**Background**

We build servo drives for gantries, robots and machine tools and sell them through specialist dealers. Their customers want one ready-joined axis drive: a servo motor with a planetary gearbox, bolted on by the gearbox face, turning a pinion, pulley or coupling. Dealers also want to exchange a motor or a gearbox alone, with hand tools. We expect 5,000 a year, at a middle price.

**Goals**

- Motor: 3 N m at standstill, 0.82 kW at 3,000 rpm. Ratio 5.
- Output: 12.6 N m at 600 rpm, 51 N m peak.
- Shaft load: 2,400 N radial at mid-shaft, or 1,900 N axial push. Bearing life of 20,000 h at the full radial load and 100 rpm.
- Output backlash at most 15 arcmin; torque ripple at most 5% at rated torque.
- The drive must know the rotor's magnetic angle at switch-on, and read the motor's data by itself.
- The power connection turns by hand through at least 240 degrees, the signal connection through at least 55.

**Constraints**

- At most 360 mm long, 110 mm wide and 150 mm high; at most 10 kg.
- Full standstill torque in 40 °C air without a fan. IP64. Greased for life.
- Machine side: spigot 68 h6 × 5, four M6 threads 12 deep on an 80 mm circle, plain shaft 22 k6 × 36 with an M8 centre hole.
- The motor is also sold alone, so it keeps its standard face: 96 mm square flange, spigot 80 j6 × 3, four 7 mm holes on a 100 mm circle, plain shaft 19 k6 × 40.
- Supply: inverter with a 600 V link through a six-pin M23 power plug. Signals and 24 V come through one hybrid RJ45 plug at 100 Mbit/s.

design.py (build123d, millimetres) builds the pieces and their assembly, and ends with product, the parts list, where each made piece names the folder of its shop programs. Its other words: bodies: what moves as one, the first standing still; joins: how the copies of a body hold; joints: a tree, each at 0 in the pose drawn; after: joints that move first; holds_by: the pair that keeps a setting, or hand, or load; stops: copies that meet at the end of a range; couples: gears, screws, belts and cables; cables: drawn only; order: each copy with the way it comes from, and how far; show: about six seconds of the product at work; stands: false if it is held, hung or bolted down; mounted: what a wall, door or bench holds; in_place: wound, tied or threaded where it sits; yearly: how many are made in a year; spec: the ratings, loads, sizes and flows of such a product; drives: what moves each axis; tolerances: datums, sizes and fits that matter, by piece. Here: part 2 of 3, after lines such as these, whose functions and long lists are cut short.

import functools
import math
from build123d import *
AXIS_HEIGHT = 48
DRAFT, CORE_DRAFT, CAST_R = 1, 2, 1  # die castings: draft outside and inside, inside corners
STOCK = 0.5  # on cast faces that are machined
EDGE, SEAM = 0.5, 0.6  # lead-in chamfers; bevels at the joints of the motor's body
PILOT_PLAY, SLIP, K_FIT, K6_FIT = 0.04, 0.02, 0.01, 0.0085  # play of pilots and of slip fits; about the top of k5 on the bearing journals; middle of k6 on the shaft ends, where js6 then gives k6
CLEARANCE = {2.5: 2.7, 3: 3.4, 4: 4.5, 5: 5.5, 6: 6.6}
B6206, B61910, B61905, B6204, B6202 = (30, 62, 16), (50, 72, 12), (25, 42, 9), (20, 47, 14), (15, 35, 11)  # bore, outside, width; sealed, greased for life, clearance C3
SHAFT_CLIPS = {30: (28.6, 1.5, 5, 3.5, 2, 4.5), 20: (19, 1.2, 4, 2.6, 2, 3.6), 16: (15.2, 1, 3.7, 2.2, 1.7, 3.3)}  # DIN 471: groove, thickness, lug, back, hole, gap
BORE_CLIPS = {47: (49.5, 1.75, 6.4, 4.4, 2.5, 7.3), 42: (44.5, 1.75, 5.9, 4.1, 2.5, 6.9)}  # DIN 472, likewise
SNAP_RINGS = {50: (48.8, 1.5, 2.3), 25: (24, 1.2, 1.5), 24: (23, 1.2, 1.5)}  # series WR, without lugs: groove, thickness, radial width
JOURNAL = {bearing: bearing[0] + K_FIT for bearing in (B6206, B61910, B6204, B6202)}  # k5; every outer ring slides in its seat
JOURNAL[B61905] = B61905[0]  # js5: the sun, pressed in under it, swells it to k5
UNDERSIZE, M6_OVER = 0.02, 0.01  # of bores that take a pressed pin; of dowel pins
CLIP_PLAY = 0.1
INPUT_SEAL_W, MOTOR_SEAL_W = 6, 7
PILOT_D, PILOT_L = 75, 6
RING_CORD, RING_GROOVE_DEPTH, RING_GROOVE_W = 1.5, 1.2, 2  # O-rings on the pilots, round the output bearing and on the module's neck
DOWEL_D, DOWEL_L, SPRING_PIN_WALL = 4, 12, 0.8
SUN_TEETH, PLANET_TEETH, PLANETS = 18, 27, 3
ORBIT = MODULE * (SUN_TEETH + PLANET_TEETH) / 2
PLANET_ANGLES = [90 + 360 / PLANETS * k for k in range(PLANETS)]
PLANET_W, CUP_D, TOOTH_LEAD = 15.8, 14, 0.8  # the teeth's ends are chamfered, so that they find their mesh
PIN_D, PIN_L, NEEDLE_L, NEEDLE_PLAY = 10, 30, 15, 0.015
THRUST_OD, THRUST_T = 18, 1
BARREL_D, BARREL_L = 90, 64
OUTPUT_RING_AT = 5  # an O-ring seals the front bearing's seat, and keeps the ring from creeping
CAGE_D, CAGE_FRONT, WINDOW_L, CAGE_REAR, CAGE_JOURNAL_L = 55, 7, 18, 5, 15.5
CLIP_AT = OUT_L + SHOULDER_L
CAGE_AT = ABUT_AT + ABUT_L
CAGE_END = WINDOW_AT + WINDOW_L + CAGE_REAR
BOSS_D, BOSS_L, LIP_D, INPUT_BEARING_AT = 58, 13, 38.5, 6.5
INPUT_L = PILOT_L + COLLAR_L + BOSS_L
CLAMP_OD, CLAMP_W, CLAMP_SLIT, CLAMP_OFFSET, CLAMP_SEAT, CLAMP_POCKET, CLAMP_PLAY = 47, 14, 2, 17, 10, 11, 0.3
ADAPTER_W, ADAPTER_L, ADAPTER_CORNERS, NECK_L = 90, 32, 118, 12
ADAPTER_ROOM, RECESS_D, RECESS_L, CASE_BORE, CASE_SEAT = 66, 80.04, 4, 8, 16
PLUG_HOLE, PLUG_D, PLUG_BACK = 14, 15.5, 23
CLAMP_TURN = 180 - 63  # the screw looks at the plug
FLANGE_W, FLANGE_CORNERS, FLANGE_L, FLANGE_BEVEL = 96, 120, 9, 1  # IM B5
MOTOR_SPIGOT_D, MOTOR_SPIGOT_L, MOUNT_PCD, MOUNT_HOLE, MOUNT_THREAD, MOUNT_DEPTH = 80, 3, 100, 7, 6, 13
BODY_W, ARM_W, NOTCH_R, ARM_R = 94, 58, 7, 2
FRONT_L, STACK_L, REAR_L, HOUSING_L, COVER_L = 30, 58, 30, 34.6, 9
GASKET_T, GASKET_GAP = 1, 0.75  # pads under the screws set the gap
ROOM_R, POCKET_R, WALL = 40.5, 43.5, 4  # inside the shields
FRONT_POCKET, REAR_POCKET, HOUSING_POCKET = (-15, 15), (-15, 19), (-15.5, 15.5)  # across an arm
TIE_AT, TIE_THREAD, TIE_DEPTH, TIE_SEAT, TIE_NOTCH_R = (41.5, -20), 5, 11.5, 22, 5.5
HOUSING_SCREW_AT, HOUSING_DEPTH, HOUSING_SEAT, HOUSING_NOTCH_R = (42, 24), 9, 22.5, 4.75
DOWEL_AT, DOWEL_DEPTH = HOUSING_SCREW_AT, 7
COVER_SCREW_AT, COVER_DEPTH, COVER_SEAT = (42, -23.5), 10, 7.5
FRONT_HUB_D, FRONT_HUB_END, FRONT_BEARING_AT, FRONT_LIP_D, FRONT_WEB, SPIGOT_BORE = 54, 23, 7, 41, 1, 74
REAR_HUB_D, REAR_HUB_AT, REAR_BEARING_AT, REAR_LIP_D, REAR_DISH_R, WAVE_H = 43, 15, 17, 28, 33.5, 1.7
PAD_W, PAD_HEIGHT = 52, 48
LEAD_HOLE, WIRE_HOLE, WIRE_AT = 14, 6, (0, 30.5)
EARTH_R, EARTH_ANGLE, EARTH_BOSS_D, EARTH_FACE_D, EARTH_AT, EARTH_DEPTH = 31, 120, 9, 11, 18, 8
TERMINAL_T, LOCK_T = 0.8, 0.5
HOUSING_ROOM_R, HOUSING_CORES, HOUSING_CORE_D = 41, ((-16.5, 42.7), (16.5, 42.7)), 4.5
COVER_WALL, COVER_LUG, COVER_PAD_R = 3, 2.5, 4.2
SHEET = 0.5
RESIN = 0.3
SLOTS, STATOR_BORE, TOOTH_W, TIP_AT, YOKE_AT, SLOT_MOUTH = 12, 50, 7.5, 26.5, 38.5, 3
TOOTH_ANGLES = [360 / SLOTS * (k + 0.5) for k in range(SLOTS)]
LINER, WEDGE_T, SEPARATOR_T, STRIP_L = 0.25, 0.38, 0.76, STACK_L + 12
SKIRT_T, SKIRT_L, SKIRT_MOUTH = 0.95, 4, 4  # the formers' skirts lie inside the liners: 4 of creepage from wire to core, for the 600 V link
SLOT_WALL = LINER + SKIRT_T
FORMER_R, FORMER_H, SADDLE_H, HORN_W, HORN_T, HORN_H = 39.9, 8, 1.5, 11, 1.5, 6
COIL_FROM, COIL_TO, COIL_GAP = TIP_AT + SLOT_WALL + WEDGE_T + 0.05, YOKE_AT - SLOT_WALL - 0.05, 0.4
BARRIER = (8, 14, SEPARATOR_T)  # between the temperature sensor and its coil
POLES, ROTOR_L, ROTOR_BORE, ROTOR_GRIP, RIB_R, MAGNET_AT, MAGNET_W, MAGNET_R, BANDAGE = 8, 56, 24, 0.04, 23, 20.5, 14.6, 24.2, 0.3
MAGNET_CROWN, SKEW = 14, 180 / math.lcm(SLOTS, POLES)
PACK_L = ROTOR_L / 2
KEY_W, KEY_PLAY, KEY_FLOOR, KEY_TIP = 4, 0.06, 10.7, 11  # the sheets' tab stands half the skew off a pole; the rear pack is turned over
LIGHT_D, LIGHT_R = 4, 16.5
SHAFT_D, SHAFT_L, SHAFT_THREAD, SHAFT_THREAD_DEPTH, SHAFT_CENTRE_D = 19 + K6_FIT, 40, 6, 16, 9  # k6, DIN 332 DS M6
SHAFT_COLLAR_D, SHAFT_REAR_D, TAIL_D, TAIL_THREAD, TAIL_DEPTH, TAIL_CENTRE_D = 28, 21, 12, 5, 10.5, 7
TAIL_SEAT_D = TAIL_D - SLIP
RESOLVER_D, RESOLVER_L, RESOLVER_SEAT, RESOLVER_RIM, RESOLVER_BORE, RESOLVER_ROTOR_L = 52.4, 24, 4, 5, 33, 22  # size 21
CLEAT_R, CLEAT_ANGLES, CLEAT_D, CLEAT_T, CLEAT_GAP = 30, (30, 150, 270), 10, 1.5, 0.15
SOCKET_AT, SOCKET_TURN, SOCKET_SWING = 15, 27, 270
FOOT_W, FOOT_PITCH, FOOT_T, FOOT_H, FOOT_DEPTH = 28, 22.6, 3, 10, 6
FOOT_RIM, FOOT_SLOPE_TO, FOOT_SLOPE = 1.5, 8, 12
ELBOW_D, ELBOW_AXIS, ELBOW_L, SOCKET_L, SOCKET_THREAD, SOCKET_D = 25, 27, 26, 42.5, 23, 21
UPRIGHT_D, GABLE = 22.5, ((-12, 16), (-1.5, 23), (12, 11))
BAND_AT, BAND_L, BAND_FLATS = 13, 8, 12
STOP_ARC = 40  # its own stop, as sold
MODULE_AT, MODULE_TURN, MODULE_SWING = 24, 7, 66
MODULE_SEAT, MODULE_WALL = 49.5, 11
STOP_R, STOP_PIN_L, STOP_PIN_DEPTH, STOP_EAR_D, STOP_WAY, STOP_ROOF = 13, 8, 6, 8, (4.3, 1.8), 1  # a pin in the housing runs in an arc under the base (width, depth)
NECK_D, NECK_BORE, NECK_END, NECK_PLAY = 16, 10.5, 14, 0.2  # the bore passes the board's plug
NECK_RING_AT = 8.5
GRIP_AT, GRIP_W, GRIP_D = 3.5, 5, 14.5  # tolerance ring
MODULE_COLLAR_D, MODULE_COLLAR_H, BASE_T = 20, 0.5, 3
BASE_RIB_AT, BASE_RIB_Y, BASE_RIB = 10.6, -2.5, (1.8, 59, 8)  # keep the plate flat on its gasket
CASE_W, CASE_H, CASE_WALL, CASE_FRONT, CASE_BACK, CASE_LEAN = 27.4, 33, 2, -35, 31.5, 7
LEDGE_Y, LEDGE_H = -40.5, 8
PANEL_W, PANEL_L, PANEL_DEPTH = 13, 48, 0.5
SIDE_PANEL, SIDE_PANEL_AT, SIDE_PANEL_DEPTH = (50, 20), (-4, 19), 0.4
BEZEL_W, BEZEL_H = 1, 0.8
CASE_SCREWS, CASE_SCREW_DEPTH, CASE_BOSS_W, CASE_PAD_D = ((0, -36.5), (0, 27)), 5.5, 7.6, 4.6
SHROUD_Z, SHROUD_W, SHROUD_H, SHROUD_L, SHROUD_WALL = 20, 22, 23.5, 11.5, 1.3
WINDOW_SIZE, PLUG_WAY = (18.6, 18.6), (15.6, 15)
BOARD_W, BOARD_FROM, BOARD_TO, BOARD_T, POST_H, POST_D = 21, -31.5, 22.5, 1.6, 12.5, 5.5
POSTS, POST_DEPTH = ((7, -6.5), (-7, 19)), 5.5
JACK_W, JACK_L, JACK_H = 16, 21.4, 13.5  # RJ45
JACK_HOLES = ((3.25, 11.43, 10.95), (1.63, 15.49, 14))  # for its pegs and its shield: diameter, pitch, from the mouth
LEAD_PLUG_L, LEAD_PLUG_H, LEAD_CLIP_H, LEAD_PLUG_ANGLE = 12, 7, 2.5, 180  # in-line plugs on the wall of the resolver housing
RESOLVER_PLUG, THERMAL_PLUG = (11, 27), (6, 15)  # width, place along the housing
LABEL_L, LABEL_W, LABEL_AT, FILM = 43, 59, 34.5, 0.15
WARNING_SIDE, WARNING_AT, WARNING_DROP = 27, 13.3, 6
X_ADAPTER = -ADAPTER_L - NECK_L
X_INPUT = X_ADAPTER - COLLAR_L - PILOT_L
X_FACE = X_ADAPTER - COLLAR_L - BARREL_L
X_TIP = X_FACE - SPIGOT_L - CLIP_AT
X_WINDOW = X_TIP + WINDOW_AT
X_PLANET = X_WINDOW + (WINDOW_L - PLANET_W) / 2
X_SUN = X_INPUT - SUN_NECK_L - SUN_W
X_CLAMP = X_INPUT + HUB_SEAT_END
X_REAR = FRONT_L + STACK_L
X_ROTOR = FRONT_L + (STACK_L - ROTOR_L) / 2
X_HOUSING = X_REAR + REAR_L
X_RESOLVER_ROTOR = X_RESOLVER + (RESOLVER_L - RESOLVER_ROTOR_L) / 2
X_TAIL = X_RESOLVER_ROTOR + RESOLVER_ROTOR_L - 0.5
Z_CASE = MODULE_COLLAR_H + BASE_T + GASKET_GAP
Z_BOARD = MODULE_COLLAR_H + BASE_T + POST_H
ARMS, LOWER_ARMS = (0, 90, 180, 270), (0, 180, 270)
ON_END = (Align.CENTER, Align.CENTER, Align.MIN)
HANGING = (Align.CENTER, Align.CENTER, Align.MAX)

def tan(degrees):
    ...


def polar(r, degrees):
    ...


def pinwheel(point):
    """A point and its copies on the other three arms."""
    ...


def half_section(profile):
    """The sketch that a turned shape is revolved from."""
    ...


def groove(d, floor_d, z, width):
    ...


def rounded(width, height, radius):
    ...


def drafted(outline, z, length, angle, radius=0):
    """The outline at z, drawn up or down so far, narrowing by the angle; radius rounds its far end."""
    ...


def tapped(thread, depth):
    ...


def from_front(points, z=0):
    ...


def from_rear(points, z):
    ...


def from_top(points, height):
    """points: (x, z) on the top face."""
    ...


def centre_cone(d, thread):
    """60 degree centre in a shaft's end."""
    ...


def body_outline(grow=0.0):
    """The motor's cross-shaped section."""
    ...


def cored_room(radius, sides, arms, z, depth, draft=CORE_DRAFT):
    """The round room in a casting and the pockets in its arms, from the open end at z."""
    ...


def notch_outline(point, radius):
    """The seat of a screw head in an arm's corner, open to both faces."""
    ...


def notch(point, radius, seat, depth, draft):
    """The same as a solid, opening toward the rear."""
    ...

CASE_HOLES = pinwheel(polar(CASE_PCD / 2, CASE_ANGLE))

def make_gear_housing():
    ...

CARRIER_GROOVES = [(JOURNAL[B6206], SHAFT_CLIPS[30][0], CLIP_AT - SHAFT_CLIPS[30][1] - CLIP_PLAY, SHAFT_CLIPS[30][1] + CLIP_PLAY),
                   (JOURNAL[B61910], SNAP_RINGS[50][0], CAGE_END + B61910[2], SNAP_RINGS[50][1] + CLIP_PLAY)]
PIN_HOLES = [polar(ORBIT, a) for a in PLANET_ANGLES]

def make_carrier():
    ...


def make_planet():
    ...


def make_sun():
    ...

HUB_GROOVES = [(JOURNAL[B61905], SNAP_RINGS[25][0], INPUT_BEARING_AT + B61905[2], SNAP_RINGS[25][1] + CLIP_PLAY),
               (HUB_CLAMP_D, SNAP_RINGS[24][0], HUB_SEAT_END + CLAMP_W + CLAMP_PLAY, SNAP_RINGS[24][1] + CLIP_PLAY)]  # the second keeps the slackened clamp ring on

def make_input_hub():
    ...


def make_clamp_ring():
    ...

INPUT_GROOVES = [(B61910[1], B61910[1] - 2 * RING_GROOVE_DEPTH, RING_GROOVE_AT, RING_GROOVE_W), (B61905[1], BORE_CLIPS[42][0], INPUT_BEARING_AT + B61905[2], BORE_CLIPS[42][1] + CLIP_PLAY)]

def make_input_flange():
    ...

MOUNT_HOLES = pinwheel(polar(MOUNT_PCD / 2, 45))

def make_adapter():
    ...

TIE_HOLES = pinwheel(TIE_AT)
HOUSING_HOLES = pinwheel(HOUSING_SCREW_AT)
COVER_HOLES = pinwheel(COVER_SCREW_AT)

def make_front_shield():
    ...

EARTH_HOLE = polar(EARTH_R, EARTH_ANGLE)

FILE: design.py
def make_rear_cover():
    """Used as cast; parted at the rim."""
    with BuildPart() as cover:
        extrude(body_outline(COVER_L * tan(CORE_DRAFT)), COVER_L, taper=CORE_DRAFT)
        fillet(cover.edges().group_by(Axis.Z)[-1], 1.5)
        add(cored_room(HOUSING_ROOM_R - 1, HOUSING_POCKET, LOWER_ARMS, 0, COVER_L - COVER_WALL, 2 * CORE_DRAFT), mode=Mode.SUBTRACT)
        with BuildSketch(mode=Mode.PRIVATE) as lug:  # four of them centre it in the housing
            with Locations((HOUSING_ROOM_R - 1.7, 0)):
                RectangleRounded(3, 6, 1)
        with PolarLocations(0, 4, 45):
            add(drafted(lug.sketch, COVER_L - COVER_WALL, COVER_WALL - COVER_L - COVER_LUG, CORE_DRAFT))
        with BuildSketch(mode=Mode.PRIVATE) as pad:  # the screws clamp through these, beside the gasket
            add(body_outline())
            add(notch_outline(COVER_SCREW_AT, COVER_PAD_R), mode=Mode.INTERSECT)
        with PolarLocations(0, 4):
            add(extrude(pad.sketch, GASKET_GAP, dir=(0, 0, -1), mode=Mode.PRIVATE))
            add(notch(COVER_SCREW_AT, HOUSING_NOTCH_R, COVER_SEAT, COVER_L - COVER_SEAT, 2 * CORE_DRAFT), mode=Mode.SUBTRACT)
        with Locations(*from_rear(COVER_HOLES, -GASKET_GAP)):
            Cone(CLEARANCE[4] / 2 + 0.35, CLEARANCE[4] / 2, COVER_SEAT + GASKET_GAP, align=ON_END, mode=Mode.SUBTRACT)
        with Locations(*HOUSING_HOLES):  # cores in the solid corners
            Cone(3, 2.6, COVER_L - COVER_WALL, align=ON_END, mode=Mode.SUBTRACT)
    return cover.part


def slot_corners(inset=0.0):
    """Half of the slot that lies on +x, from its mouth to the middle of its floor."""
    half = 180 / SLOTS
    on_tooth = lambda u, v: (u * math.cos(math.radians(half)) + v * math.sin(math.radians(half)), u * math.sin(math.radians(half)) - v * math.cos(math.radians(half)))
    tip, yoke, side = TIP_AT + inset, YOKE_AT - inset, TOOTH_W / 2 + inset
    return [on_tooth(tip, tip * tan(half) - SLOT_MOUTH / 2 / math.cos(math.radians(half))), on_tooth(tip, side), on_tooth(yoke, side), (yoke / math.cos(math.radians(half)), 0)]


def slot_outline(inset=0.0):
    half = [(STATOR_BORE / 2 - 1, SLOT_MOUTH / 2), *slot_corners(inset)]
    with BuildSketch() as slot:
        Polygon(*[(x, -y) for x, y in half], *half[-2::-1], align=None)
        if inset <= LINER:
            fillet([v for v in slot.vertices() if abs(v.Y) > SLOT_MOUTH / 2 + 0.1], 0.8 - inset)
    return slot.sketch


def slot_lining(outer, inner, mouth):
    """What lines the slot between these two insets, open so wide at its mouth."""
    with BuildSketch() as lining:
        add(slot_outline(outer))
        add(slot_outline(inner), mode=Mode.SUBTRACT)
        Rectangle(2 * (TIP_AT + 3), mouth, mode=Mode.SUBTRACT)
    return lining.sketch


SHEET_DOWEL_HOLE = DOWEL_D + 0.05


def make_stator_lamination():
    with BuildPart() as sheet:
        with BuildSketch():
            add(body_outline(-RESIN))
            Circle(STATOR_BORE / 2, mode=Mode.SUBTRACT)
            with PolarLocations(0, SLOTS):
                add(slot_outline(), mode=Mode.SUBTRACT)
            for holes, d in ((TIE_HOLES, CLEARANCE[TIE_THREAD]), (pinwheel(DOWEL_AT), SHEET_DOWEL_HOLE)):
                with Locations(*holes):
                    Circle(d / 2, mode=Mode.SUBTRACT)
        extrude(amount=SHEET)
    return sheet.part


def make_winding_former():
    """It lies on the end of the stack, and its skirts locate it in the slots."""
    horn_at = TIP_AT + SLOT_WALL - HORN_T / 2
    with BuildPart() as former:
        Cone(FORMER_R, FORMER_R - FORMER_H * tan(DRAFT / 2), FORMER_H, align=ON_END)
        with BuildSketch(mode=Mode.PRIVATE) as inside:
            RegularPolygon(YOKE_AT - SLOT_WALL + FORMER_H * tan(DRAFT / 2), SLOTS, major_radius=False)
        add(drafted(inside.sketch, FORMER_H, -FORMER_H, DRAFT / 2), mode=Mode.SUBTRACT)
        with BuildPart(mode=Mode.PRIVATE) as tooth:
            with BuildSketch(Plane.YZ.offset(horn_at)) as saddle:  # the wire runs over this
                Trapezoid(TOOTH_W + 2 * SLOT_WALL, SADDLE_H, 90 - CORE_DRAFT, align=(Align.CENTER, Align.MIN))
                fillet(saddle.vertices().group_by(Axis.Y)[-1], 1.2)
            extrude(amount=YOKE_AT - horn_at - EDGE)
            with BuildSketch():  # horn that keeps it out of the bore
                with Locations((horn_at, 0)):
                    Rectangle(HORN_T, HORN_W)
            extrude(amount=HORN_H, taper=DRAFT)
        with PolarLocations(0, SLOTS, TOOTH_ANGLES[0]):
            add(tooth.part)
        with PolarLocations(0, SLOTS):
            add(drafted(slot_lining(LINER, SLOT_WALL, SKIRT_MOUTH), 0, -SKIRT_L, DRAFT / 2))
    return former.part


MAGNET_POCKET = MAGNET_W + 0.2
LIGHT_HOLES = [polar(LIGHT_R, 360 / POLES * (k + 0.5)) for k in range(POLES)]


def rotor_bore_outline():
    with BuildSketch() as bore:
        Circle(ROTOR_BORE / 2)
        with PolarLocations(KEY_TIP, 1, 90 - SKEW / 2):
            Rectangle(KEY_W, KEY_W - KEY_PLAY, align=(Align.MIN, Align.CENTER), mode=Mode.SUBTRACT)
    return bore.sketch


def make_rotor_lamination():
    with BuildPart() as sheet:
        with BuildSketch():
            Circle(RIB_R)
            with PolarLocations(MAGNET_AT, POLES):  # what stays between the pockets locates the magnets
                Rectangle(RIB_R, MAGNET_POCKET, align=(Align.MIN, Align.CENTER), mode=Mode.SUBTRACT)
            add(rotor_bore_outline(), mode=Mode.SUBTRACT)
            with Locations(*LIGHT_HOLES):
                Circle(LIGHT_D / 2, mode=Mode.SUBTRACT)
        extrude(amount=SHEET)
    return sheet.part


ROTOR_SEAT_D = ROTOR_BORE + ROTOR_GRIP
X_COLLAR, X_REAR_BEARING = FRONT_BEARING_AT + B6204[2], X_REAR + REAR_BEARING_AT
SHAFT_FRONT = [(0, -SHAFT_L), (SHAFT_D, -SHAFT_L, 1), (SHAFT_D, 0), (JOURNAL[B6204], 1), (JOURNAL[B6204], X_COLLAR), (SHAFT_COLLAR_D, X_COLLAR, 0.3)]
SHAFT_REAR = [(SHAFT_COLLAR_D, X_ROTOR, 0.3), (ROTOR_SEAT_D, X_ROTOR), (ROTOR_SEAT_D, X_REAR), (ROTOR_SEAT_D - 1, X_REAR + 2), (SHAFT_REAR_D, X_REAR + 2), (SHAFT_REAR_D, X_REAR_BEARING, 0.3), (JOURNAL[B6202], X_REAR_BEARING),
              (JOURNAL[B6202], X_RESOLVER_ROTOR, 0.3), (TAIL_SEAT_D, X_RESOLVER_ROTOR), (TAIL_SEAT_D, X_TAIL, EDGE), (0, X_TAIL)]
SHAFT_GROOVE = (JOURNAL[B6204], SHAFT_CLIPS[20][0], FRONT_BEARING_AT - SHAFT_CLIPS[20][1] - CLIP_PLAY, SHAFT_CLIPS[20][1] + CLIP_PLAY)
KEYWAY = (X_ROTOR - EDGE, X_REAR + KEY_W + 1)  # centres of its ends; it runs out behind the seat


def make_motor_shaft():
    """Its origin is the shoulder, which is flush with the flange face."""
    with BuildPart() as shaft:
        revolve(half_section(SHAFT_FRONT + SHAFT_REAR), Axis.Z)
        revolve(groove(*SHAFT_GROOVE), Axis.Z, mode=Mode.SUBTRACT)
        with BuildSketch(Plane.XZ.offset(-KEY_FLOOR)):
            SlotCenterPoint((0, sum(KEYWAY) / 2), (0, KEYWAY[0]), KEY_W)
        extrude(amount=-SHAFT_COLLAR_D, mode=Mode.SUBTRACT)
        with Locations(*from_front([(0, 0)], -SHAFT_L)):
            add(tapped(SHAFT_THREAD, SHAFT_THREAD_DEPTH), mode=Mode.SUBTRACT)
            add(centre_cone(SHAFT_CENTRE_D, SHAFT_THREAD), mode=Mode.SUBTRACT)
        with Locations((0, 0, X_TAIL)):
            add(tapped(TAIL_THREAD, TAIL_DEPTH), mode=Mode.SUBTRACT)
            add(centre_cone(TAIL_CENTRE_D, TAIL_THREAD), mode=Mode.SUBTRACT)
    return shaft.part


# ================================================================ sensor module
def module_plan(inset=0.0, front=LEDGE_Y, radius=1.5):
    with BuildSketch() as plan:
        with Locations((0, (front + CASE_BACK) / 2)):
            RectangleRounded(CASE_W - 2 * inset, CASE_BACK - front - 2 * inset, radius)
    return plan.sketch


def module_room(inset=0.0):
    """Inside of the case at its rim, round the two screw bosses."""
    with BuildSketch() as room:
        add(module_plan(CASE_WALL + inset, radius=1))
        for x, y in CASE_SCREWS:
            with Locations((x, y + math.copysign(CASE_BOSS_W / 2, y))):
                SlotOverall(2 * (CASE_BOSS_W + inset), CASE_BOSS_W + 2 * inset, rotation=90, mode=Mode.SUBTRACT)
    return room.sketch


NECK_PROFILE = [(0, -NECK_END), (NECK_D - PILOT_PLAY, -NECK_END, EDGE), (NECK_D - PILOT_PLAY, 0), (MODULE_COLLAR_D + 2, 0)]
NECK_CLIP_AT = MODULE_WALL + NECK_PLAY + SHAFT_CLIPS[16][1]
NECK_GROOVES = [(NECK_D, GRIP_D, -GRIP_AT - (GRIP_W + CLIP_PLAY) / 2, GRIP_W + CLIP_PLAY), (NECK_D, NECK_D - 2 * RING_GROOVE_DEPTH, -NECK_RING_AT - RING_GROOVE_W / 2, RING_GROOVE_W),
                (NECK_D, SHAFT_CLIPS[16][0], -NECK_CLIP_AT - CLIP_PLAY, SHAFT_CLIPS[16][1] + CLIP_PLAY)]
BASE_TOP = MODULE_COLLAR_H + BASE_T
CSK_D = 6.9  # for ISO 10642 M3


def stop_way_outline(width):
    """The arc in which the stop pin runs; the pin meets its ends."""
    half = MODULE_SWING / 2 - math.degrees((STOP_WAY[0] - DOWEL_D - M6_OVER) / 2 / STOP_R)
    with BuildSketch() as arc:
        SlotArc(Edge.make_circle(STOP_R, start_angle=270 - half, end_angle=270 + half), width)
    return arc.sketch


@functools.cache
def module_base_casting():
    """Its origin is the collar's seat on the swivel axis; parted at the top of the plate."""
    with BuildPart() as casting:
        add(drafted(module_plan(), BASE_TOP, -BASE_T, CORE_DRAFT))
        revolve(half_section([(0, MODULE_COLLAR_H), (MODULE_COLLAR_D + 0.3, MODULE_COLLAR_H), (MODULE_COLLAR_D, -STOCK), (NECK_D + 1.3, -STOCK), (NECK_D + 0.7, -NECK_END - STOCK), (0, -NECK_END - STOCK)]), Axis.Z)
        revolve(half_section([(0, BASE_TOP), (NECK_BORE + 4, BASE_TOP), (NECK_BORE + 1, 0), (NECK_BORE, -1), (NECK_BORE - 0.5, -NECK_END - STOCK), (0, -NECK_END - STOCK)]), Axis.Z, mode=Mode.SUBTRACT)
        with Locations(*from_rear(POSTS, BASE_TOP)):
            Cone(POST_D / 2 + 0.4, POST_D / 2, POST_H, align=ON_END)
        for x, y in POSTS:  # a rib beside each post, and a web between them; the ribs also centre the case
            with Locations((math.copysign(BASE_RIB_AT, x), BASE_RIB_Y)):
                add(drafted(rounded(*BASE_RIB[:2], 0.6), BASE_TOP, BASE_RIB[2], CORE_DRAFT))
            with Locations((math.copysign(BASE_RIB_AT - 1.5, x), y)):
                add(drafted(rounded(4, POST_D - 1, 0.5), BASE_TOP, BASE_RIB[2], CORE_DRAFT))
        with Locations(*from_rear(CASE_SCREWS, BASE_TOP)):  # the screws clamp through these pads
            Cone(CASE_PAD_D / 2 + 0.05, CASE_PAD_D / 2, GASKET_GAP, align=ON_END)
        add(drafted(stop_way_outline(STOP_WAY[0] + 2), BASE_TOP, STOP_ROOF, 10))
        add(drafted(stop_way_outline(STOP_WAY[0]), MODULE_COLLAR_H, STOP_WAY[1], DRAFT), mode=Mode.SUBTRACT)
    return casting.part


def make_module_base():
    with BuildPart() as base:
        add(module_base_casting())
        revolve(half_section([*NECK_PROFILE, (NECK_PROFILE[-1][0], -NECK_END - 1), (0, -NECK_END - 1)]), Axis.Z, mode=Mode.SUBTRACT)
        for slot in NECK_GROOVES:
            revolve(groove(*slot), Axis.Z, mode=Mode.SUBTRACT)
        with Locations(*from_rear(POSTS, Z_BOARD)):
            add(tapped(2.5, POST_DEPTH), mode=Mode.SUBTRACT)
        with Locations(*from_front(CASE_SCREWS, MODULE_COLLAR_H)):
            CounterSinkHole(CLEARANCE[3] / 2, CSK_D / 2, BASE_T + GASKET_GAP, 90)
    return base.part


def module_gasket_outline():
    with BuildSketch() as outline:
        add(module_plan())
        add(module_room(), mode=Mode.SUBTRACT)
        with Locations(*CASE_SCREWS):
            Circle(CASE_PAD_D / 2 + 0.1, mode=Mode.SUBTRACT)
    return outline.sketch


def make_module_gasket():
    with BuildPart() as gasket:
        extrude(module_gasket_outline(), GASKET_T)
    return gasket.part


def case_side(inset=0.0, front_draft=0.0):
    """The case seen from its side: ledge, socket face, top and leaning back."""
    top, ledge, rise = CASE_H - inset, LEDGE_H - inset, tan(CORE_DRAFT)
    with BuildSketch(Plane.YZ) as side:
        Polygon((LEDGE_Y + inset, 0), (CASE_BACK - inset, 0), (CASE_BACK - inset - top * tan(CASE_LEAN), top), (CASE_FRONT + inset + (top - ledge) * tan(front_draft), top),
                (CASE_FRONT + inset, ledge + 0.2), (LEDGE_Y + inset + ledge * rise, ledge), align=None)
    return side.sketch


def shroud_face(offset=0.0):
    """On the case's socket face, looking out."""
    return Plane((0, CASE_FRONT - offset, SHROUD_Z), (1, 0, 0), (0, -1, 0))


def window_outline(inset=0.0):
    with BuildSketch() as window:
        RectangleRounded(WINDOW_SIZE[0] - 2 * inset, WINDOW_SIZE[1] - 2 * inset, 3 - inset)
    return window.sketch


def shroud_outline(inset=0.0):
    """A square with bulged sides and round corners."""
    w, h, bulge = SHROUD_W / 2 - inset, SHROUD_H / 2 - inset, 1.3
    corners = [(w - bulge, h - bulge), (bulge - w, h - bulge), (bulge - w, bulge - h), (w - bulge, bulge - h)]
    with BuildSketch() as outline:
        with BuildLine():
            for k, middle in enumerate([(0, h), (-w, 0), (0, -h), (w, 0)]):
                ThreePointArc(corners[k], middle, corners[(k + 1) % 4])
        make_face()
        fillet(outline.vertices(), 4 - inset)
    return outline.sketch


def side_panel(side, reach):
    """The shallow panel in one side of the case, from its floor outward."""
    y, z = SIDE_PANEL_AT
    floor = Plane((side * (CASE_W / 2 - z * tan(DRAFT) - SIDE_PANEL_DEPTH), y, z), (0, side, 0), (side, 0, 0))
    with BuildPart() as panel:
        extrude(floor * rounded(*SIDE_PANEL, 1.5), reach, taper=-2 * CORE_DRAFT)
    return panel.part


def case_room():
    with BuildPart() as room:
        extrude(module_room(), CASE_H, taper=DRAFT)
        extrude(case_side(CASE_WALL, DRAFT), CASE_W, both=True, mode=Mode.INTERSECT)
    return room.part


@functools.cache
def module_case_casting():
    """Its origin is on the swivel axis, level with its rim, where it is parted; slides form the socket face with its window, and the side panels."""
    with BuildPart() as casting:
        extrude(module_plan(), CASE_H, taper=DRAFT)
        extrude(case_side(), CASE_W, both=True, mode=Mode.INTERSECT)
        chamfer([e for e in casting.edges().group_by(Axis.Z)[-1] if e.center().Y > CASE_FRONT + 1], 0.8)
        add(case_room(), mode=Mode.SUBTRACT)
        with BuildSketch(Plane.XY.offset(CASE_H)):  # name panel
            with Locations((0, (CASE_FRONT + CASE_BACK - CASE_H * tan(CASE_LEAN)) / 2)):
                RectangleRounded(PANEL_W, PANEL_L, 1)
        extrude(amount=PANEL_DEPTH, dir=(0, 0, -1), taper=20, mode=Mode.SUBTRACT)
        for side in (-1, 1):
            add(side_panel(side, 1), mode=Mode.SUBTRACT)
        with BuildSketch(shroud_face()):  # bezel round the shroud
            add(shroud_outline(-BEZEL_W))
            add(shroud_outline(), mode=Mode.SUBTRACT)
        extrude(amount=BEZEL_H)
        extrude(shroud_face() * window_outline(), CASE_WALL + 1, dir=(0, 1, 0), taper=CORE_DRAFT, mode=Mode.SUBTRACT)
    return casting.part


def make_module_case():
    with BuildPart() as case:
        add(module_case_casting())
        with Locations(*from_front(CASE_SCREWS)):
            add(tapped(3, CASE_SCREW_DEPTH), mode=Mode.SUBTRACT)
    return case.part


def make_shroud():
    """Parted half way along, through the two catches for the plug's latch."""
    with BuildPart() as shroud:
        for side in (1, -1):
            add(drafted(shroud_outline(), SHROUD_L / 2, side * SHROUD_L / 2, 1.5))
            with BuildSketch(Plane.XY.offset(SHROUD_L / 2)):
                Rectangle(SHROUD_W + 2, 3)
            extrude(amount=1.5, dir=(0, 0, side), taper=10)
        add(drafted(window_outline(0.1), 0, -CASE_WALL, CORE_DRAFT))  # spigot
        loft([Pos(0, 0, SHROUD_L) * shroud_outline(SHROUD_WALL), Pos(0, 0, 1.5) * shroud_outline(SHROUD_WALL + 0.3)], mode=Mode.SUBTRACT)
        with BuildSketch(Plane.XY.offset(1.5)):
            RectangleRounded(*PLUG_WAY, 2)
        extrude(amount=1.5 + CASE_WALL, dir=(0, 0, -1), taper=CORE_DRAFT, mode=Mode.SUBTRACT)
    return shroud.part


def make_interface_board():
    with BuildPart() as board:
        with BuildSketch():
            with Locations((0, (BOARD_FROM + BOARD_TO) / 2)):
                Rectangle(BOARD_W, BOARD_TO - BOARD_FROM)
            with Locations(*POSTS):
                Circle(CLEARANCE[2.5] / 2, mode=Mode.SUBTRACT)
            for d, pitch, back in JACK_HOLES:
                with Locations(*[(side * pitch / 2, BOARD_FROM + back) for side in (-1, 1)]):
                    Circle(d / 2, mode=Mode.SUBTRACT)
        extrude(amount=BOARD_T)
    return board.part


# ================================================================ bought parts
def bearing_rings(bore, outside):
    """Diameters of the inner ring's and the outer ring's lands, of the balls' circle and of a ball."""
    return bore + 0.32 * (outside - bore), outside - 0.24 * (outside - bore), (bore + outside) / 2, 0.29 * (outside - bore)


@functools.cache
def make_bearing_inner(bore, outside, width):
    land, _, circle, ball = bearing_rings(bore, outside)
    with BuildPart() as ring:
        revolve(half_section([(bore, 0, EDGE), (land, 0), (land, width), (bore, width, EDGE)]), Axis.Z)
        with Locations((0, 0, width / 2)):
            Torus(circle / 2, ball / 2 + 0.03, mode=Mode.SUBTRACT)
    return ring.part


@functools.cache
def make_bearing_outer(bore, outside, width):
    """With the row of balls, drawn as a ring, and the two seals, which lie a little below its faces."""
    inner, land, circle, ball = bearing_rings(bore, outside)
    with BuildPart() as ring:
        revolve(half_section([(inner + 0.4, 0.4), (land, 0.4), (land, 0), (outside, 0, EDGE), (outside, width, EDGE), (land, width), (land, width - 0.4), (inner + 0.4, width - 0.4)]), Axis.Z)
        with Locations((0, 0, width / 2)):
            Torus(circle / 2, ball / 2)
    return ring.part


def make_needle_cup():
    with BuildPart() as cup:
        lip, inside = PIN_D + 0.6, CUP_D - 1
        revolve(half_section([(lip, 0), (CUP_D, 0, 0.3), (CUP_D, NEEDLE_L, 0.3), (lip, NEEDLE_L), (lip, NEEDLE_L - 0.5), (inside, NEEDLE_L - 0.5), (inside, 0.5), (lip, 0.5)]), Axis.Z)
    return cup.part


def make_needles():
    needle = 1.5
    middle = (PIN_D + needle) / 2
    with BuildPart() as needles:
        with Locations((0, 0, NEEDLE_L / 2)):
            Cylinder(middle + 0.25 * needle, NEEDLE_L - 1.2)  # cage
            with PolarLocations(middle, 18):
                Cylinder((needle - NEEDLE_PLAY) / 2, NEEDLE_L - 2.2)
            Cylinder(PIN_D / 2 + 0.015, NEEDLE_L, mode=Mode.SUBTRACT)
    return needles.part


def make_washer(bore, outside, thickness):
    with BuildPart() as washer:
        Cylinder(outside / 2, thickness, align=ON_END)
        Cylinder(bore / 2, thickness, align=ON_END, mode=Mode.SUBTRACT)
    return washer.part


def make_dowel(d, length):
    with BuildPart() as pin:
        Cylinder((d + M6_OVER) / 2, length, align=ON_END)
        chamfer(pin.edges().filter_by(GeomType.CIRCLE), 0.08 * d)
    return pin.part


def make_spring_pin():
    """ISO 8752, as fitted."""
    with BuildPart() as pin:
        Cylinder(DOWEL_D / 2, DOWEL_L, align=ON_END)
        chamfer(pin.edges().filter_by(GeomType.CIRCLE), SPRING_PIN_WALL / 2)
        Cylinder(DOWEL_D / 2 - SPRING_PIN_WALL, DOWEL_L, align=ON_END, mode=Mode.SUBTRACT)
        Box(0.5, DOWEL_D, DOWEL_L, align=(Align.CENTER, Align.MAX, Align.MIN), mode=Mode.SUBTRACT)
    return pin.part


def make_snap_ring(d):
    slot, thickness, width = SNAP_RINGS[d]
    with BuildPart() as ring:
        add(make_washer(slot, slot + 2 * width, thickness))
        Box(2 * width, d, thickness, align=(Align.CENTER, Align.MAX, Align.MIN), mode=Mode.SUBTRACT)
    return ring.part


def make_shaft_circlip(d):
    slot, thickness, lug, back, hole, gap = SHAFT_CLIPS[d]
    inner, across = slot / 2, gap / 2 + hole
    with BuildPart() as ring:
        with BuildSketch() as flat:
            with Locations((0, 0.2 * back)):
                Circle(inner + 0.8 * back)
            with Locations((-across, -0.6 * inner), (across, -0.6 * inner)):
                Rectangle(2 * hole, inner + lug, align=(Align.CENTER, Align.MAX))
            Circle(inner + lug, mode=Mode.INTERSECT)
            Circle(inner, mode=Mode.SUBTRACT)
            Rectangle(gap, inner + 2 * lug, align=(Align.CENTER, Align.MAX), mode=Mode.SUBTRACT)
            fillet(flat.vertices(), 0.15 * back)
            down = math.sqrt((inner + lug - hole) ** 2 - across**2)
            with Locations((-across, -down), (across, -down)):
                Circle(hole / 2, mode=Mode.SUBTRACT)
        extrude(amount=thickness)
    return ring.part


@functools.cache
def make_bore_circlip(d):
    slot, thickness, lug, back, hole, gap = BORE_CLIPS[d]
    outer = slot / 2
    reach, across = outer - lug + hole, gap / 2 + hole
    turn = math.asin(across / reach)
    with BuildPart() as ring:
        with BuildSketch() as flat:
            Circle(outer + back)
            with Locations((0, -0.2 * back)):
                Circle(outer - 0.8 * back, mode=Mode.SUBTRACT)
            with Locations(Rot(0, 0, math.degrees(turn))):
                with Locations((-gap / 4, -outer)):
                    Rectangle(2 * hole + gap / 2, 2 * lug)
            mirror(about=Plane.YZ)
            Circle(outer, mode=Mode.INTERSECT)
            Rectangle(gap, 2 * outer, align=(Align.CENTER, Align.MAX), mode=Mode.SUBTRACT)
            fillet(flat.vertices(), 0.2 * back)
            with Locations(*[(side * across, -reach * math.cos(turn)) for side in (-1, 1)]):
                Circle(hole / 2, mode=Mode.SUBTRACT)
        extrude(amount=thickness)
    return ring.part


def make_lip_seal(d, outside, w):
    """The air side lies on z = 0."""
    r, h = d / 2, (outside + 0.2 - d) / 2  # its rubber jacket is oversize
    ring = [(0.96, 0), (1, 0.1), (1, 0.9), (0.96, 1), (0.86, 1), (0.84, 0.95), (0.84, 0.28)]
    lip = [(0.3, 0.28), (0.25, 0.42), (0.3, 0.56), (0.3, 0.76), (0.36, 0.8), (0.36, 0.88), (0.3, 0.95), (0.23, 0.95), (0, 0.72), (0.205, 0.28), (0.22, 0)]
    with BuildPart() as seal:
        with BuildSketch(Plane.XZ):
            with BuildLine():
                Polyline(*[(r + a * h, b * w) for a, b in ring], *[(r + a * w, b * w) for a, b in lip], close=True)
            make_face()
            with Locations((r + 0.34 * w, 0.66 * w)):
                Circle(0.07 * w)  # garter spring
        revolve(axis=Axis.Z)
    return seal.part


def make_o_ring(outside):
    with BuildPart() as ring:
        Torus((outside - RING_CORD) / 2, RING_CORD / 2)
    return ring.part


def make_wave_spring():
    outside, inside, sheet = 34.6, 29, 0.4
    wave = (WAVE_H - sheet) / 2
    edge = lambda d: Edge.make_spline([(*polar(d / 2, a), wave + wave * math.cos(math.radians(3 * a))) for a in range(0, 360, 10)], periodic=True)
    with BuildPart() as spring:
        extrude(Face.make_surface_from_curves(edge(inside), edge(outside)), amount=sheet, dir=(0, 0, 1))
    return spring.part


def make_tolerance_ring():
    """An open band of spring strip; its waves are drawn as they are before the bore squeezes them."""
    strip, crest, waves = 0.2, NECK_D / 2 + 0.1, 15
    with BuildPart() as ring:
        Cylinder(GRIP_D / 2 + strip, GRIP_W)
        for radius, mode in ((1.2, Mode.ADD), (1.2 - strip, Mode.SUBTRACT)):
            with PolarLocations(crest - 1.2, waves, 360 / (waves + 1), 360 * waves / (waves + 1)):
                Cylinder(radius, GRIP_W - 3.6 + 2 * radius, mode=mode)
        Cylinder(GRIP_D / 2, GRIP_W, mode=Mode.SUBTRACT)
        Box(NECK_D, 1, GRIP_W, align=(Align.MIN, Align.CENTER, Align.CENTER), mode=Mode.SUBTRACT)
    return ring.part


def shank(d, length):
    return [(d, -length + 0.12 * d), (0.76 * d, -length), (0, -length)]


@functools.cache
def make_cap_screw(d, length):
    """ISO 4762."""
    head, key = {3: (5.5, 2.5), 4: (7, 3), 5: (8.5, 4), 6: (10, 5)}[d]
    with BuildPart() as screw:
        revolve(half_section([(0, d), (head, d, 0.1 * d), (head, 0), (d, 0), *shank(d, length)]), Axis.Z)
        with BuildSketch(Plane.XY.offset(d)):
            RegularPolygon(key / 2, 6, major_radius=False)
        extrude(amount=-0.55 * d, mode=Mode.SUBTRACT)
    return screw.part


@functools.cache
def make_pan_screw(d, length):
    """ISO 7045."""
    head, high = {2.5: (5, 2.1), 3: (5.6, 2.4)}[d]
    with BuildPart() as screw:
        revolve(half_section([(0, high), (0.57 * head, high), (0.88 * head, 0.75 * high), (head, 0.45 * high), (head, 0), (d, 0), *shank(d, length)]), Axis.Z)
        with Locations((0, 0, high)):
            for angle in (0, 90):
                Box(d, 0.2 * d, 0.6 * high, rotation=(0, 0, angle), align=HANGING, mode=Mode.SUBTRACT)
    return screw.part


def make_countersunk_screw():
    """ISO 10642 M3x8."""
    with BuildPart() as screw:
        revolve(half_section([(0, 0), (6.72, 0), (3, -1.86), *shank(3, 8)]), Axis.Z)
        with BuildSketch():
            RegularPolygon(1, 6, major_radius=False)
        extrude(amount=-1.3, mode=Mode.SUBTRACT)
    return screw.part


def make_access_plug():
    with BuildPart() as plug:
        revolve(half_section([(0, -3.5), (PLUG_HOLE - 2.5, 0.5), (PLUG_D - 0.6, 0.5), (PLUG_D, 0), (PLUG_HOLE + 0.8, 0), (PLUG_HOLE + 0.8, -5), (PLUG_HOLE - 1, -6.5), (PLUG_HOLE - 3, -6.5), (PLUG_HOLE - 3, -4.5), (0, -4.5)]), Axis.Z)
    return plug.part


def make_neck_grommet():
    """Its flange lies on the end of the neck; it is slit, to go over the leads."""
    length = NECK_END + BASE_TOP + 1
    with BuildPart() as grommet:
        revolve(half_section([(NECK_BORE - 3, -1, 0.3), (NECK_BORE + 2.5, -1, 0.3), (NECK_BORE + 2.5, 0), (NECK_BORE - 0.2, 0), (NECK_BORE + 0.2, NECK_END - 1), (NECK_BORE, length, 0.3), (NECK_BORE - 3, length)]), Axis.Z)
        Box(0.2, NECK_BORE, 3 * length, align=(Align.CENTER, Align.MIN, Align.CENTER), mode=Mode.SUBTRACT)
    return grommet.part


def make_stator_resin():
    """The baked resin and paint that close the outside of the stack."""
    with BuildPart() as skin:
        with BuildSketch():
            add(body_outline())
            add(body_outline(-RESIN), mode=Mode.SUBTRACT)
        extrude(amount=STACK_L)
    return skin.part


def make_slot_liner():
    with BuildPart() as liner:
        extrude(slot_lining(0, LINER, SLOT_MOUTH + 0.2), STACK_L)
    return liner.part


def make_slot_resin():
    """It fills the room between liner and coils from skirt to skirt, and carries the coils' heat to the core."""
    with BuildPart() as resin:
        extrude(slot_lining(LINER, SLOT_WALL, SKIRT_MOUTH), STACK_L - 2 * SKIRT_L)
    return resin.part


def make_slot_wedge():
    """A creased strip that closes the mouth of the slot on +x, behind the skirts."""
    x, y = slot_corners(SLOT_WALL + 0.02)[1]
    crease, rise = x + y * tan(180 / SLOTS), WEDGE_T / math.cos(math.pi / SLOTS)
    with BuildPart() as wedge:
        with BuildSketch():
            Polygon((x, y), (crease, 0), (x, -y), (x + rise, -y), (crease + rise, 0), (x + rise, y), align=None)
        extrude(amount=STRIP_L / 2, both=True)
    return wedge.part


def coil_build(u):
    """Thickness of a coil at the distance u from the axis."""
    return u * tan(180 / SLOTS) - COIL_GAP - TOOTH_W / 2 - SLOT_WALL


def make_coil():
    """Its z runs out along the tooth."""
    w, length = TOOTH_W + 2 * SLOT_WALL, STACK_L + 2 * SADDLE_H
    with BuildPart() as coil:
        with BuildSketch(mode=Mode.PRIVATE) as outside:
            build = coil_build(COIL_TO)
            RectangleRounded(w + 2 * build, length + 2 * build, 1.4 + build)
        add(drafted(outside.sketch, COIL_TO, COIL_FROM - COIL_TO, 180 / SLOTS))
        with BuildSketch(Plane.XY.offset(COIL_FROM)):
            RectangleRounded(w, length, 1.4)
        extrude(amount=COIL_TO - COIL_FROM, mode=Mode.SUBTRACT)
    return coil.part

def make_phase_separator():
    """It lies between the two coils of the slot on +x."""
    with BuildPart() as strip:
        with Locations((COIL_FROM / math.cos(math.pi / SLOTS), 0)):
            Box(COIL_TO - COIL_FROM, SEPARATOR_T, STRIP_L, align=(Align.MIN, Align.CENTER, Align.CENTER))
    return strip.part


def make_magnet():
    with BuildPart() as magnet:
        with BuildSketch():
            with Locations((MAGNET_R - MAGNET_CROWN, 0)):
                Circle(MAGNET_CROWN)
            with Locations((MAGNET_AT, 0)):
                Rectangle(MAGNET_R, MAGNET_W, align=(Align.MIN, Align.CENTER), mode=Mode.INTERSECT)
        extrude(amount=PACK_L)
    return magnet.part


def make_bandage():
    """It is drawn tight from crown to crown."""
    with BuildPart() as bandage:
        for radius, mode in ((MAGNET_CROWN + BANDAGE, Mode.ADD), (MAGNET_CROWN, Mode.SUBTRACT)):
            with BuildSketch():
                RegularPolygon(MAGNET_R - MAGNET_CROWN, POLES)
                offset(amount=radius)
            extrude(amount=PACK_L, mode=mode)
    return bandage.part


def make_sensor_barrier():
    with BuildPart() as barrier:
        Box(*BARRIER, align=ON_END)
    return barrier.part


def make_temperature_sensor():
    with BuildPart() as sensor:
        Box(7, 4, 2, align=ON_END)
        fillet(sensor.edges().group_by(Axis.Z)[-1], 0.8)
    return sensor.part


def make_resolver_stator():
    neck = RESOLVER_D - 4
    with BuildPart() as stator:
        revolve(half_section([(RESOLVER_BORE, 0), (RESOLVER_D, 0, EDGE), (RESOLVER_D, RESOLVER_RIM), (neck, RESOLVER_RIM), (neck, RESOLVER_L, 1), (RESOLVER_BORE, RESOLVER_L)]), Axis.Z)
    return stator.part


def make_resolver_rotor():
    with BuildPart() as rotor:
        revolve(half_section([(TAIL_D, 0, EDGE), (TAIL_D + 6, 0), (TAIL_D + 6, 2), (RESOLVER_BORE - 0.6, 2), (RESOLVER_BORE - 0.6, RESOLVER_ROTOR_L - 2), (TAIL_D + 6, RESOLVER_ROTOR_L - 2), (TAIL_D + 6, RESOLVER_ROTOR_L), (TAIL_D, RESOLVER_ROTOR_L)]), Axis.Z)
    return rotor.part


def make_resolver_clamp():
    """A synchro clamp: its toe bears on the resolver's rim before its heel meets the shield."""
    heel = RESOLVER_RIM - RESOLVER_SEAT - CLEAT_GAP
    with BuildPart() as clamp:
        Cylinder(CLEAT_D / 2, heel + CLEAT_T, align=ON_END)
        with Locations((RESOLVER_D / 2 + 0.3 - CLEAT_R, 0, 0)):
            Box(CLEAT_D, CLEAT_D, heel, align=(Align.MAX, Align.CENTER, Align.MIN), mode=Mode.SUBTRACT)
        Hole(CLEARANCE[3] / 2)
    return clamp.part


def make_earth_terminal():
    with BuildPart() as terminal:
        Cylinder(4, TERMINAL_T, align=ON_END)
        Box(7, 3.4, TERMINAL_T, align=(Align.MIN, Align.CENTER, Align.MIN))
        with BuildSketch(Plane.YZ.offset(5.5)):
            with Locations((0, 1.7)):
                Circle(1.8)
        extrude(amount=5)
        Hole(4.3 / 2)
    return terminal.part


def socket_stop(middle, arc, play=0.0):
    """The elbow's lug, or its way in the foot."""
    with BuildPart() as sector:
        revolve(groove(LEAD_HOLE, LEAD_HOLE + 4 + 2 * play, 1.6 - play, 1.5 + play), Axis.Z, arc)
    return sector.part.rotate(Axis.Z, middle - arc / 2)


def make_socket_foot():
    with BuildPart() as foot:
        extrude(rounded(FOOT_W, FOOT_W, 2.5), FOOT_RIM)
        add(drafted(rounded(FOOT_W, FOOT_W, 2.5), FOOT_RIM, FOOT_SLOPE_TO - FOOT_RIM, FOOT_SLOPE))
        revolve(half_section([(0, FOOT_T), (ELBOW_D, FOOT_T), (ELBOW_D, FOOT_H), (0, FOOT_H)]), Axis.Z)
        fillet(foot.edges().group_by(Axis.Z)[-1], 1.2)
        with Locations(*from_rear(pinwheel((FOOT_PITCH / 2 + 1.5, FOOT_PITCH / 2 + 1.5)), FOOT_T)):  # scoops for the screws' heads
            Cone(5.2, 6.5, FOOT_H - FOOT_T, align=ON_END, mode=Mode.SUBTRACT)
        revolve(half_section([(0, 0), (LEAD_HOLE, 0), (LEAD_HOLE, 3), (20, 3), (20, 5.2), (18, 5.2), (18, FOOT_H), (0, FOOT_H)]), Axis.Z, mode=Mode.SUBTRACT)
        revolve(groove(19, 23, 0, 1.15), Axis.Z, mode=Mode.SUBTRACT)
        add(socket_stop(180, SOCKET_SWING + STOP_ARC, 0.1), mode=Mode.SUBTRACT)
        with Locations(*pinwheel((FOOT_PITCH / 2, FOOT_PITCH / 2))):
            Hole(3.2 / 2)
    return foot.part


def socket_plane(at):
    """Across the socket's mouth, which looks toward -y."""
    return Plane((0, -at, ELBOW_AXIS), (1, 0, 0), (0, -1, 0))


def make_socket_elbow():
    top = ELBOW_AXIS + ELBOW_D / 2
    with BuildPart() as elbow:
        revolve(half_section([(0, 3.1), (19.8, 3.1), (19.8, 5.1), (17.9, 5.1), (17.9, FOOT_H), (UPRIGHT_D, FOOT_H), (UPRIGHT_D, ELBOW_AXIS - 10), (0, ELBOW_AXIS - 10)]), Axis.Z)
        with BuildSketch(Plane.XY.offset(ELBOW_AXIS - 10)):  # the upright narrows to a spine
            Circle(UPRIGHT_D / 2)
        with BuildSketch(Plane.XY.offset(top - 1)):
            Ellipse(6, UPRIGHT_D / 2 - 1)
        loft()
        with BuildPart(mode=Mode.PRIVATE) as gable:  # where the upright meets the head
            with BuildSketch(Plane.YZ):
                Polygon((GABLE[-1][0], FOOT_H), *GABLE[::-1], (GABLE[0][0], FOOT_H), align=None)
            extrude(amount=UPRIGHT_D, both=True)
            Cylinder(UPRIGHT_D / 2 + 0.6, top, align=ON_END, mode=Mode.INTERSECT)
        add(gable.part)
        with BuildPart(mode=Mode.PRIVATE) as spine:
            with Locations((0, UPRIGHT_D / 2 - 0.3, top + 0.3)):
                Box(9, ELBOW_L + UPRIGHT_D / 2 - 4, ELBOW_D - 3, align=(Align.CENTER, Align.MAX, Align.MAX))
            fillet(spine.edges(), 2.5)
        add(spine.part)
        with BuildSketch(socket_plane(-8)):
            with Locations((0, 2)):
                Circle(6.5)
        with BuildSketch(socket_plane(5)):
            Circle(ELBOW_D / 2)
        loft()
        with BuildSketch(socket_plane(5)):
            Circle(ELBOW_D / 2)
        extrude(amount=ELBOW_L - 5)
        with BuildSketch(socket_plane(BAND_AT)):  # faceted band
            RegularPolygon(ELBOW_D / 2 + 0.05, BAND_FLATS, major_radius=False, rotation=180 / BAND_FLATS)
        extrude(amount=BAND_L)
        for at, d, length in ((ELBOW_L - 5, ELBOW_D + 1, 1.5), (ELBOW_L - 2.2, ELBOW_D + 0.6, 1.2)):  # beads behind the thread
            with BuildSketch(socket_plane(at)):
                Circle(d / 2)
            extrude(amount=length)
        with Locations(*[(side * (ELBOW_D / 2 + 1.3), -8.5, FOOT_H + 3) for side in (-1, 1)]):  # flutes that pass the driver
            Cylinder(3.8, top, align=ON_END, mode=Mode.SUBTRACT)
        Cylinder(LEAD_HOLE / 2, ELBOW_AXIS + 3, align=ON_END, mode=Mode.SUBTRACT)
        add(socket_stop(-90, STOP_ARC))
        with BuildSketch(socket_plane(0)):
            Circle(7.5)
        extrude(amount=ELBOW_L, mode=Mode.SUBTRACT)
    return elbow.part


def make_socket_barrel():
    length = SOCKET_L - ELBOW_L
    with BuildPart() as barrel:
        revolve(half_section([(SOCKET_D - 2.4, 0), (SOCKET_THREAD, 0), (SOCKET_THREAD, length / 2, EDGE), (SOCKET_D, length / 2), (SOCKET_D, length, 0.4), (SOCKET_D - 2.4, length)]), Axis.Z)
    return barrel.part


CONTACTS = [(0, 0), *[polar(5.2, 90 + 72 * k) for k in range(5)]]


def make_socket_insert():
    length, d = SOCKET_L - ELBOW_L - 0.5, SOCKET_D - 2.4
    with BuildPart() as insert:
        revolve(half_section([(0, 0), (d, 0), (d, length), (d - 2, length), (d - 2, 5), (0, 5)]), Axis.Z)
        with Locations((0, -d / 2 + 1, 5)):  # key
            Box(2, 2, length - 5, align=ON_END)
        with Locations(*CONTACTS):
            Hole(1)
    return insert.part


def make_socket_pin():
    with BuildPart() as pin:
        Cylinder(1, SOCKET_L - ELBOW_L - 2, align=ON_END)
        fillet(pin.edges().sort_by(Axis.Z)[-1], 0.8)
    return pin.part


def make_signal_jack():
    """Its mouth looks toward -y."""
    with BuildPart() as jack:
        Box(JACK_W, JACK_L, JACK_H, align=(Align.CENTER, Align.MIN, Align.MIN))
        with BuildSketch(Plane.XZ):
            for width, bottom in ((11.9, 4.4), (6.3, 2.7), (4.1, 1.3)):  # IEC 60603-7
                with Locations((0, bottom)):
                    Rectangle(width, 11.4 - bottom, align=(Align.CENTER, Align.MIN))
        extrude(amount=-14, mode=Mode.SUBTRACT)
        with Locations(*[(side * 4.6, 3, 4.4) for side in (-1, 1)]):  # the two 24 V contacts, beside the latch's way
            Box(1.2, 8, 0.3, align=(Align.CENTER, Align.MIN, Align.MIN))
    return jack.part


def make_sensor_plug():
    """Header and keyed plug, mated; they hang under the board."""
    with BuildPart() as plug:
        Box(10, 2.9, 4.3, align=HANGING)
        Box(9, 2.2, 6.3, align=HANGING)
    return plug.part


def make_lead_plug(width):
    """Keyed plug and socket, mated, in their self-adhesive clip; the leads run along y."""
    with BuildPart() as plug:
        Box(width, LEAD_PLUG_L, LEAD_CLIP_H, align=ON_END)
        Box(width, LEAD_PLUG_L / 2, LEAD_PLUG_H, align=(Align.CENTER, Align.MIN, Align.MIN))
        Box(width - 1.6, LEAD_PLUG_L / 2, LEAD_PLUG_H - 0.8, align=(Align.CENTER, Align.MAX, Align.MIN))
    return plug.part


def make_rating_label():
    with BuildPart() as label:
        with BuildSketch(Plane.XZ):
            RectangleRounded(LABEL_W, LABEL_L, 2)
        extrude(amount=-BARREL_D)
        revolve(groove(BARREL_D, BARREL_D + 2 * FILM, -LABEL_L, 2 * LABEL_L), Axis.Z, mode=Mode.INTERSECT)
    return label.part


def make_warning_label():
    with BuildPart() as label:
        with BuildSketch() as triangle:
            RegularPolygon(WARNING_SIDE / math.sqrt(3), 3, rotation=90)
            fillet(triangle.vertices(), 0.8)
        extrude(amount=FILM)
    return label.part


# ================================================================ places
def on_axis(x, turn=0, at=(0, 0)):
    """A piece's origin at x, its z toward the rear; at: off the axis, in its x and y before the turn."""
    return Location(Plane((x, at[0], AXIS_HEIGHT + at[1]), (0, 1, 0), (1, 0, 0))) * Rot(0, 0, turn)


def point(place, x=0, y=0, z=0):
    return [round(v, 3) for v in (place * Pos(x, y, z)).position]


def way(place, x=0, y=0, z=0):
    return [round(v, 5) for v in (place * Pos(x, y, z)).position - place.position]


FLIP = Rot(0, 180, 0)
RADIAL = Location(Plane.YZ)
SOCKET_FOOT = Pos(X_REAR + SOCKET_AT, 0, AXIS_HEIGHT + PAD_HEIGHT)
SOCKET = SOCKET_FOOT * Rot(0, 0, SOCKET_TURN)
MOUTH = SOCKET * Location(socket_plane(ELBOW_L))
SENSOR = Pos(X_HOUSING + MODULE_AT, 0, AXIS_HEIGHT + MODULE_SEAT) * Rot(0, 0, MODULE_TURN)
SHROUD = SENSOR * Pos(0, 0, Z_CASE) * Location(shroud_face())
CLAMP = on_axis(X_CLAMP, CLAMP_TURN)
CLAMP_SCREW = CLAMP * from_top([(CLAMP_OFFSET, CLAMP_W / 2)], CLAMP_SEAT)[0]
EARTH = on_axis(X_REAR + EARTH_AT, 0, EARTH_HOLE) * FLIP * Rot(0, 0, 180) * Pos(0, 0, LOCK_T)
THERMAL_AT, THERMAL_TOOTH = 32.5, 0
THERMAL = on_axis(X_REAR + SADDLE_H + coil_build(THERMAL_AT), TOOTH_ANGLES[THERMAL_TOOTH]) * Pos(THERMAL_AT, 0, 0) * Rot(0, -180 / SLOTS, 0) * Pos(0, 0, BARRIER[2])
PACKS = [on_axis(X_ROTOR, SKEW / 2), on_axis(X_ROTOR + ROTOR_L, -SKEW / 2) * FLIP]
LEAD_PLUGS = [on_axis(X_HOUSING + z, LEAD_PLUG_ANGLE) * Pos(POCKET_R - (HOUSING_L + STOCK - z) * tan(CORE_DRAFT), 0) * Rot(0, CORE_DRAFT - 90, 0) for _, z in (RESOLVER_PLUG, THERMAL_PLUG)]
WARNING = Pos(X_REAR + WARNING_AT, -BODY_W / 2 - (REAR_L - WARNING_AT) * tan(DRAFT), AXIS_HEIGHT - WARNING_DROP) * Rot(0, 0, DRAFT) * Rot(90, 0, 0)
POLE_ANGLES = [360 / POLES * k for k in range(POLES)]

if __name__ == "__main__":
    planet, cup, needles, thrust, pin = make_planet(), make_needle_cup(), make_needles(), make_washer(PIN_D + 0.1, THRUST_OD, THRUST_T), make_dowel(PIN_D, PIN_L)
    stator_sheet, rotor_sheet, former, liner, coil, magnet = make_stator_lamination(), make_rotor_lamination(), make_winding_former(), make_slot_liner(), make_coil(), make_magnet()
    separator, wedge, slot_resin, bandage, spring_pin = make_phase_separator(), make_slot_wedge(), make_slot_resin(), make_bandage(), make_spring_pin()
    dowel, cleat, contact, countersunk = make_dowel(DOWEL_D, DOWEL_L), make_resolver_clamp(), make_socket_pin(), make_countersunk_screw()
    assembly = Compound(children=[
        on_axis(X_FACE) * make_gear_housing(),  # Gear housing-1
        on_axis(X_FACE + LABEL_AT) * make_rating_label(),  # Rating label-1
        on_axis(X_TIP) * make_carrier(),  # Carrier-1
        on_axis(X_TIP + CLIP_AT) * make_bearing_outer(*B6206),  # Output bearing outer ring-1
        on_axis(X_TIP + CLIP_AT) * make_bearing_inner(*B6206),  # Output bearing inner ring-1
        on_axis(X_FACE + OUTPUT_RING_AT) * make_o_ring(B6206[1] + 2 * RING_CORD),  # Output O-ring-1
        on_axis(X_TIP + CAGE_END) * make_bearing_outer(*B61910),  # Cage bearing outer ring-1
        on_axis(X_TIP + CAGE_END) * make_bearing_inner(*B61910),  # Cage bearing inner ring-1
        on_axis(X_TIP + CARRIER_GROOVES[1][2]) * make_snap_ring(50),  # Snap ring 50-1
        on_axis(X_TIP + CLIP_AT - SHAFT_CLIPS[30][1], -55) * make_shaft_circlip(30),  # Shaft circlip 30-1
        *[on_axis(X_PLANET, a + 180 / PLANET_TEETH, polar(ORBIT, a)) * planet for a in PLANET_ANGLES],  # Planet
        *[on_axis(X_PLANET + (PLANET_W - NEEDLE_L) / 2, 0, p) * cup for p in PIN_HOLES],  # Needle bearing cup
        *[on_axis(X_PLANET + (PLANET_W - NEEDLE_L) / 2, 0, p) * needles for p in PIN_HOLES],  # Needle bearing needles
        *[on_axis(X_WINDOW + z, 0, p) * thrust for p in PIN_HOLES for z in (0, WINDOW_L - THRUST_T)],  # Thrust washer
        *[on_axis(X_TIP + CAGE_AT, 0, p) * pin for p in PIN_HOLES],  # Planet pin
        on_axis(X_SUN) * make_sun(),  # Sun-1
        on_axis(X_INPUT, CLAMP_TURN) * make_input_hub(),  # Input hub-1
        CLAMP * make_clamp_ring(),  # Clamp ring-1
        CLAMP_SCREW * make_cap_screw(6, 20),  # Clamp screw, thread lock-1
        on_axis(X_INPUT) * make_input_flange(),  # Input flange-1
        on_axis(X_INPUT + INPUT_BEARING_AT) * make_bearing_outer(*B61905),  # Input bearing outer ring-1
        on_axis(X_INPUT + INPUT_BEARING_AT) * make_bearing_inner(*B61905),  # Input bearing inner ring-1
        on_axis(X_INPUT + HUB_GROOVES[0][2]) * make_snap_ring(25),  # Snap ring 25-1
        on_axis(X_INPUT + HUB_GROOVES[1][2], CLAMP_TURN) * make_snap_ring(24),  # Snap ring 24-1
        on_axis(X_INPUT + INPUT_GROOVES[1][2]) * make_bore_circlip(42),  # Bore circlip 42-1
        on_axis(X_INPUT + INPUT_L) * FLIP * make_lip_seal(*B61905[:2], INPUT_SEAL_W),  # Input lip seal-1
        on_axis(X_INPUT + PILOT_L / 2) * make_o_ring(B61910[1]),  # Input O-ring-1
        on_axis(X_ADAPTER) * make_adapter(),  # Adapter-1
        *[on_axis(X_ADAPTER + CASE_SEAT, 0, p) * make_cap_screw(4, 30) for p in CASE_HOLES],  # Adapter screw
        Pos(-PLUG_BACK, -ADAPTER_W / 2, AXIS_HEIGHT) * Rot(90, 0, 0) * make_access_plug(),  # Access plug-1
        on_axis(0) * make_front_shield(),  # Front shield-1
        *[on_axis(FLANGE_L, 0, p) * make_cap_screw(6, 20) for p in MOUNT_HOLES],  # Flange screw, thread lock
        on_axis(-MOTOR_SPIGOT_L + EDGE) * make_lip_seal(*B6204[:2], MOTOR_SEAL_W),  # Motor lip seal-1
        on_axis(FRONT_BEARING_AT - BORE_CLIPS[47][1]) * make_bore_circlip(47),  # Bore circlip 47-1
        on_axis(FRONT_BEARING_AT) * make_bearing_outer(*B6204),  # Front bearing outer ring-1
        on_axis(FRONT_BEARING_AT) * make_bearing_inner(*B6204),  # Front bearing inner ring-1
        on_axis(FRONT_BEARING_AT - SHAFT_CLIPS[20][1]) * make_shaft_circlip(20),  # Shaft circlip 20-1
        on_axis(0) * make_motor_shaft(),  # Motor shaft-1
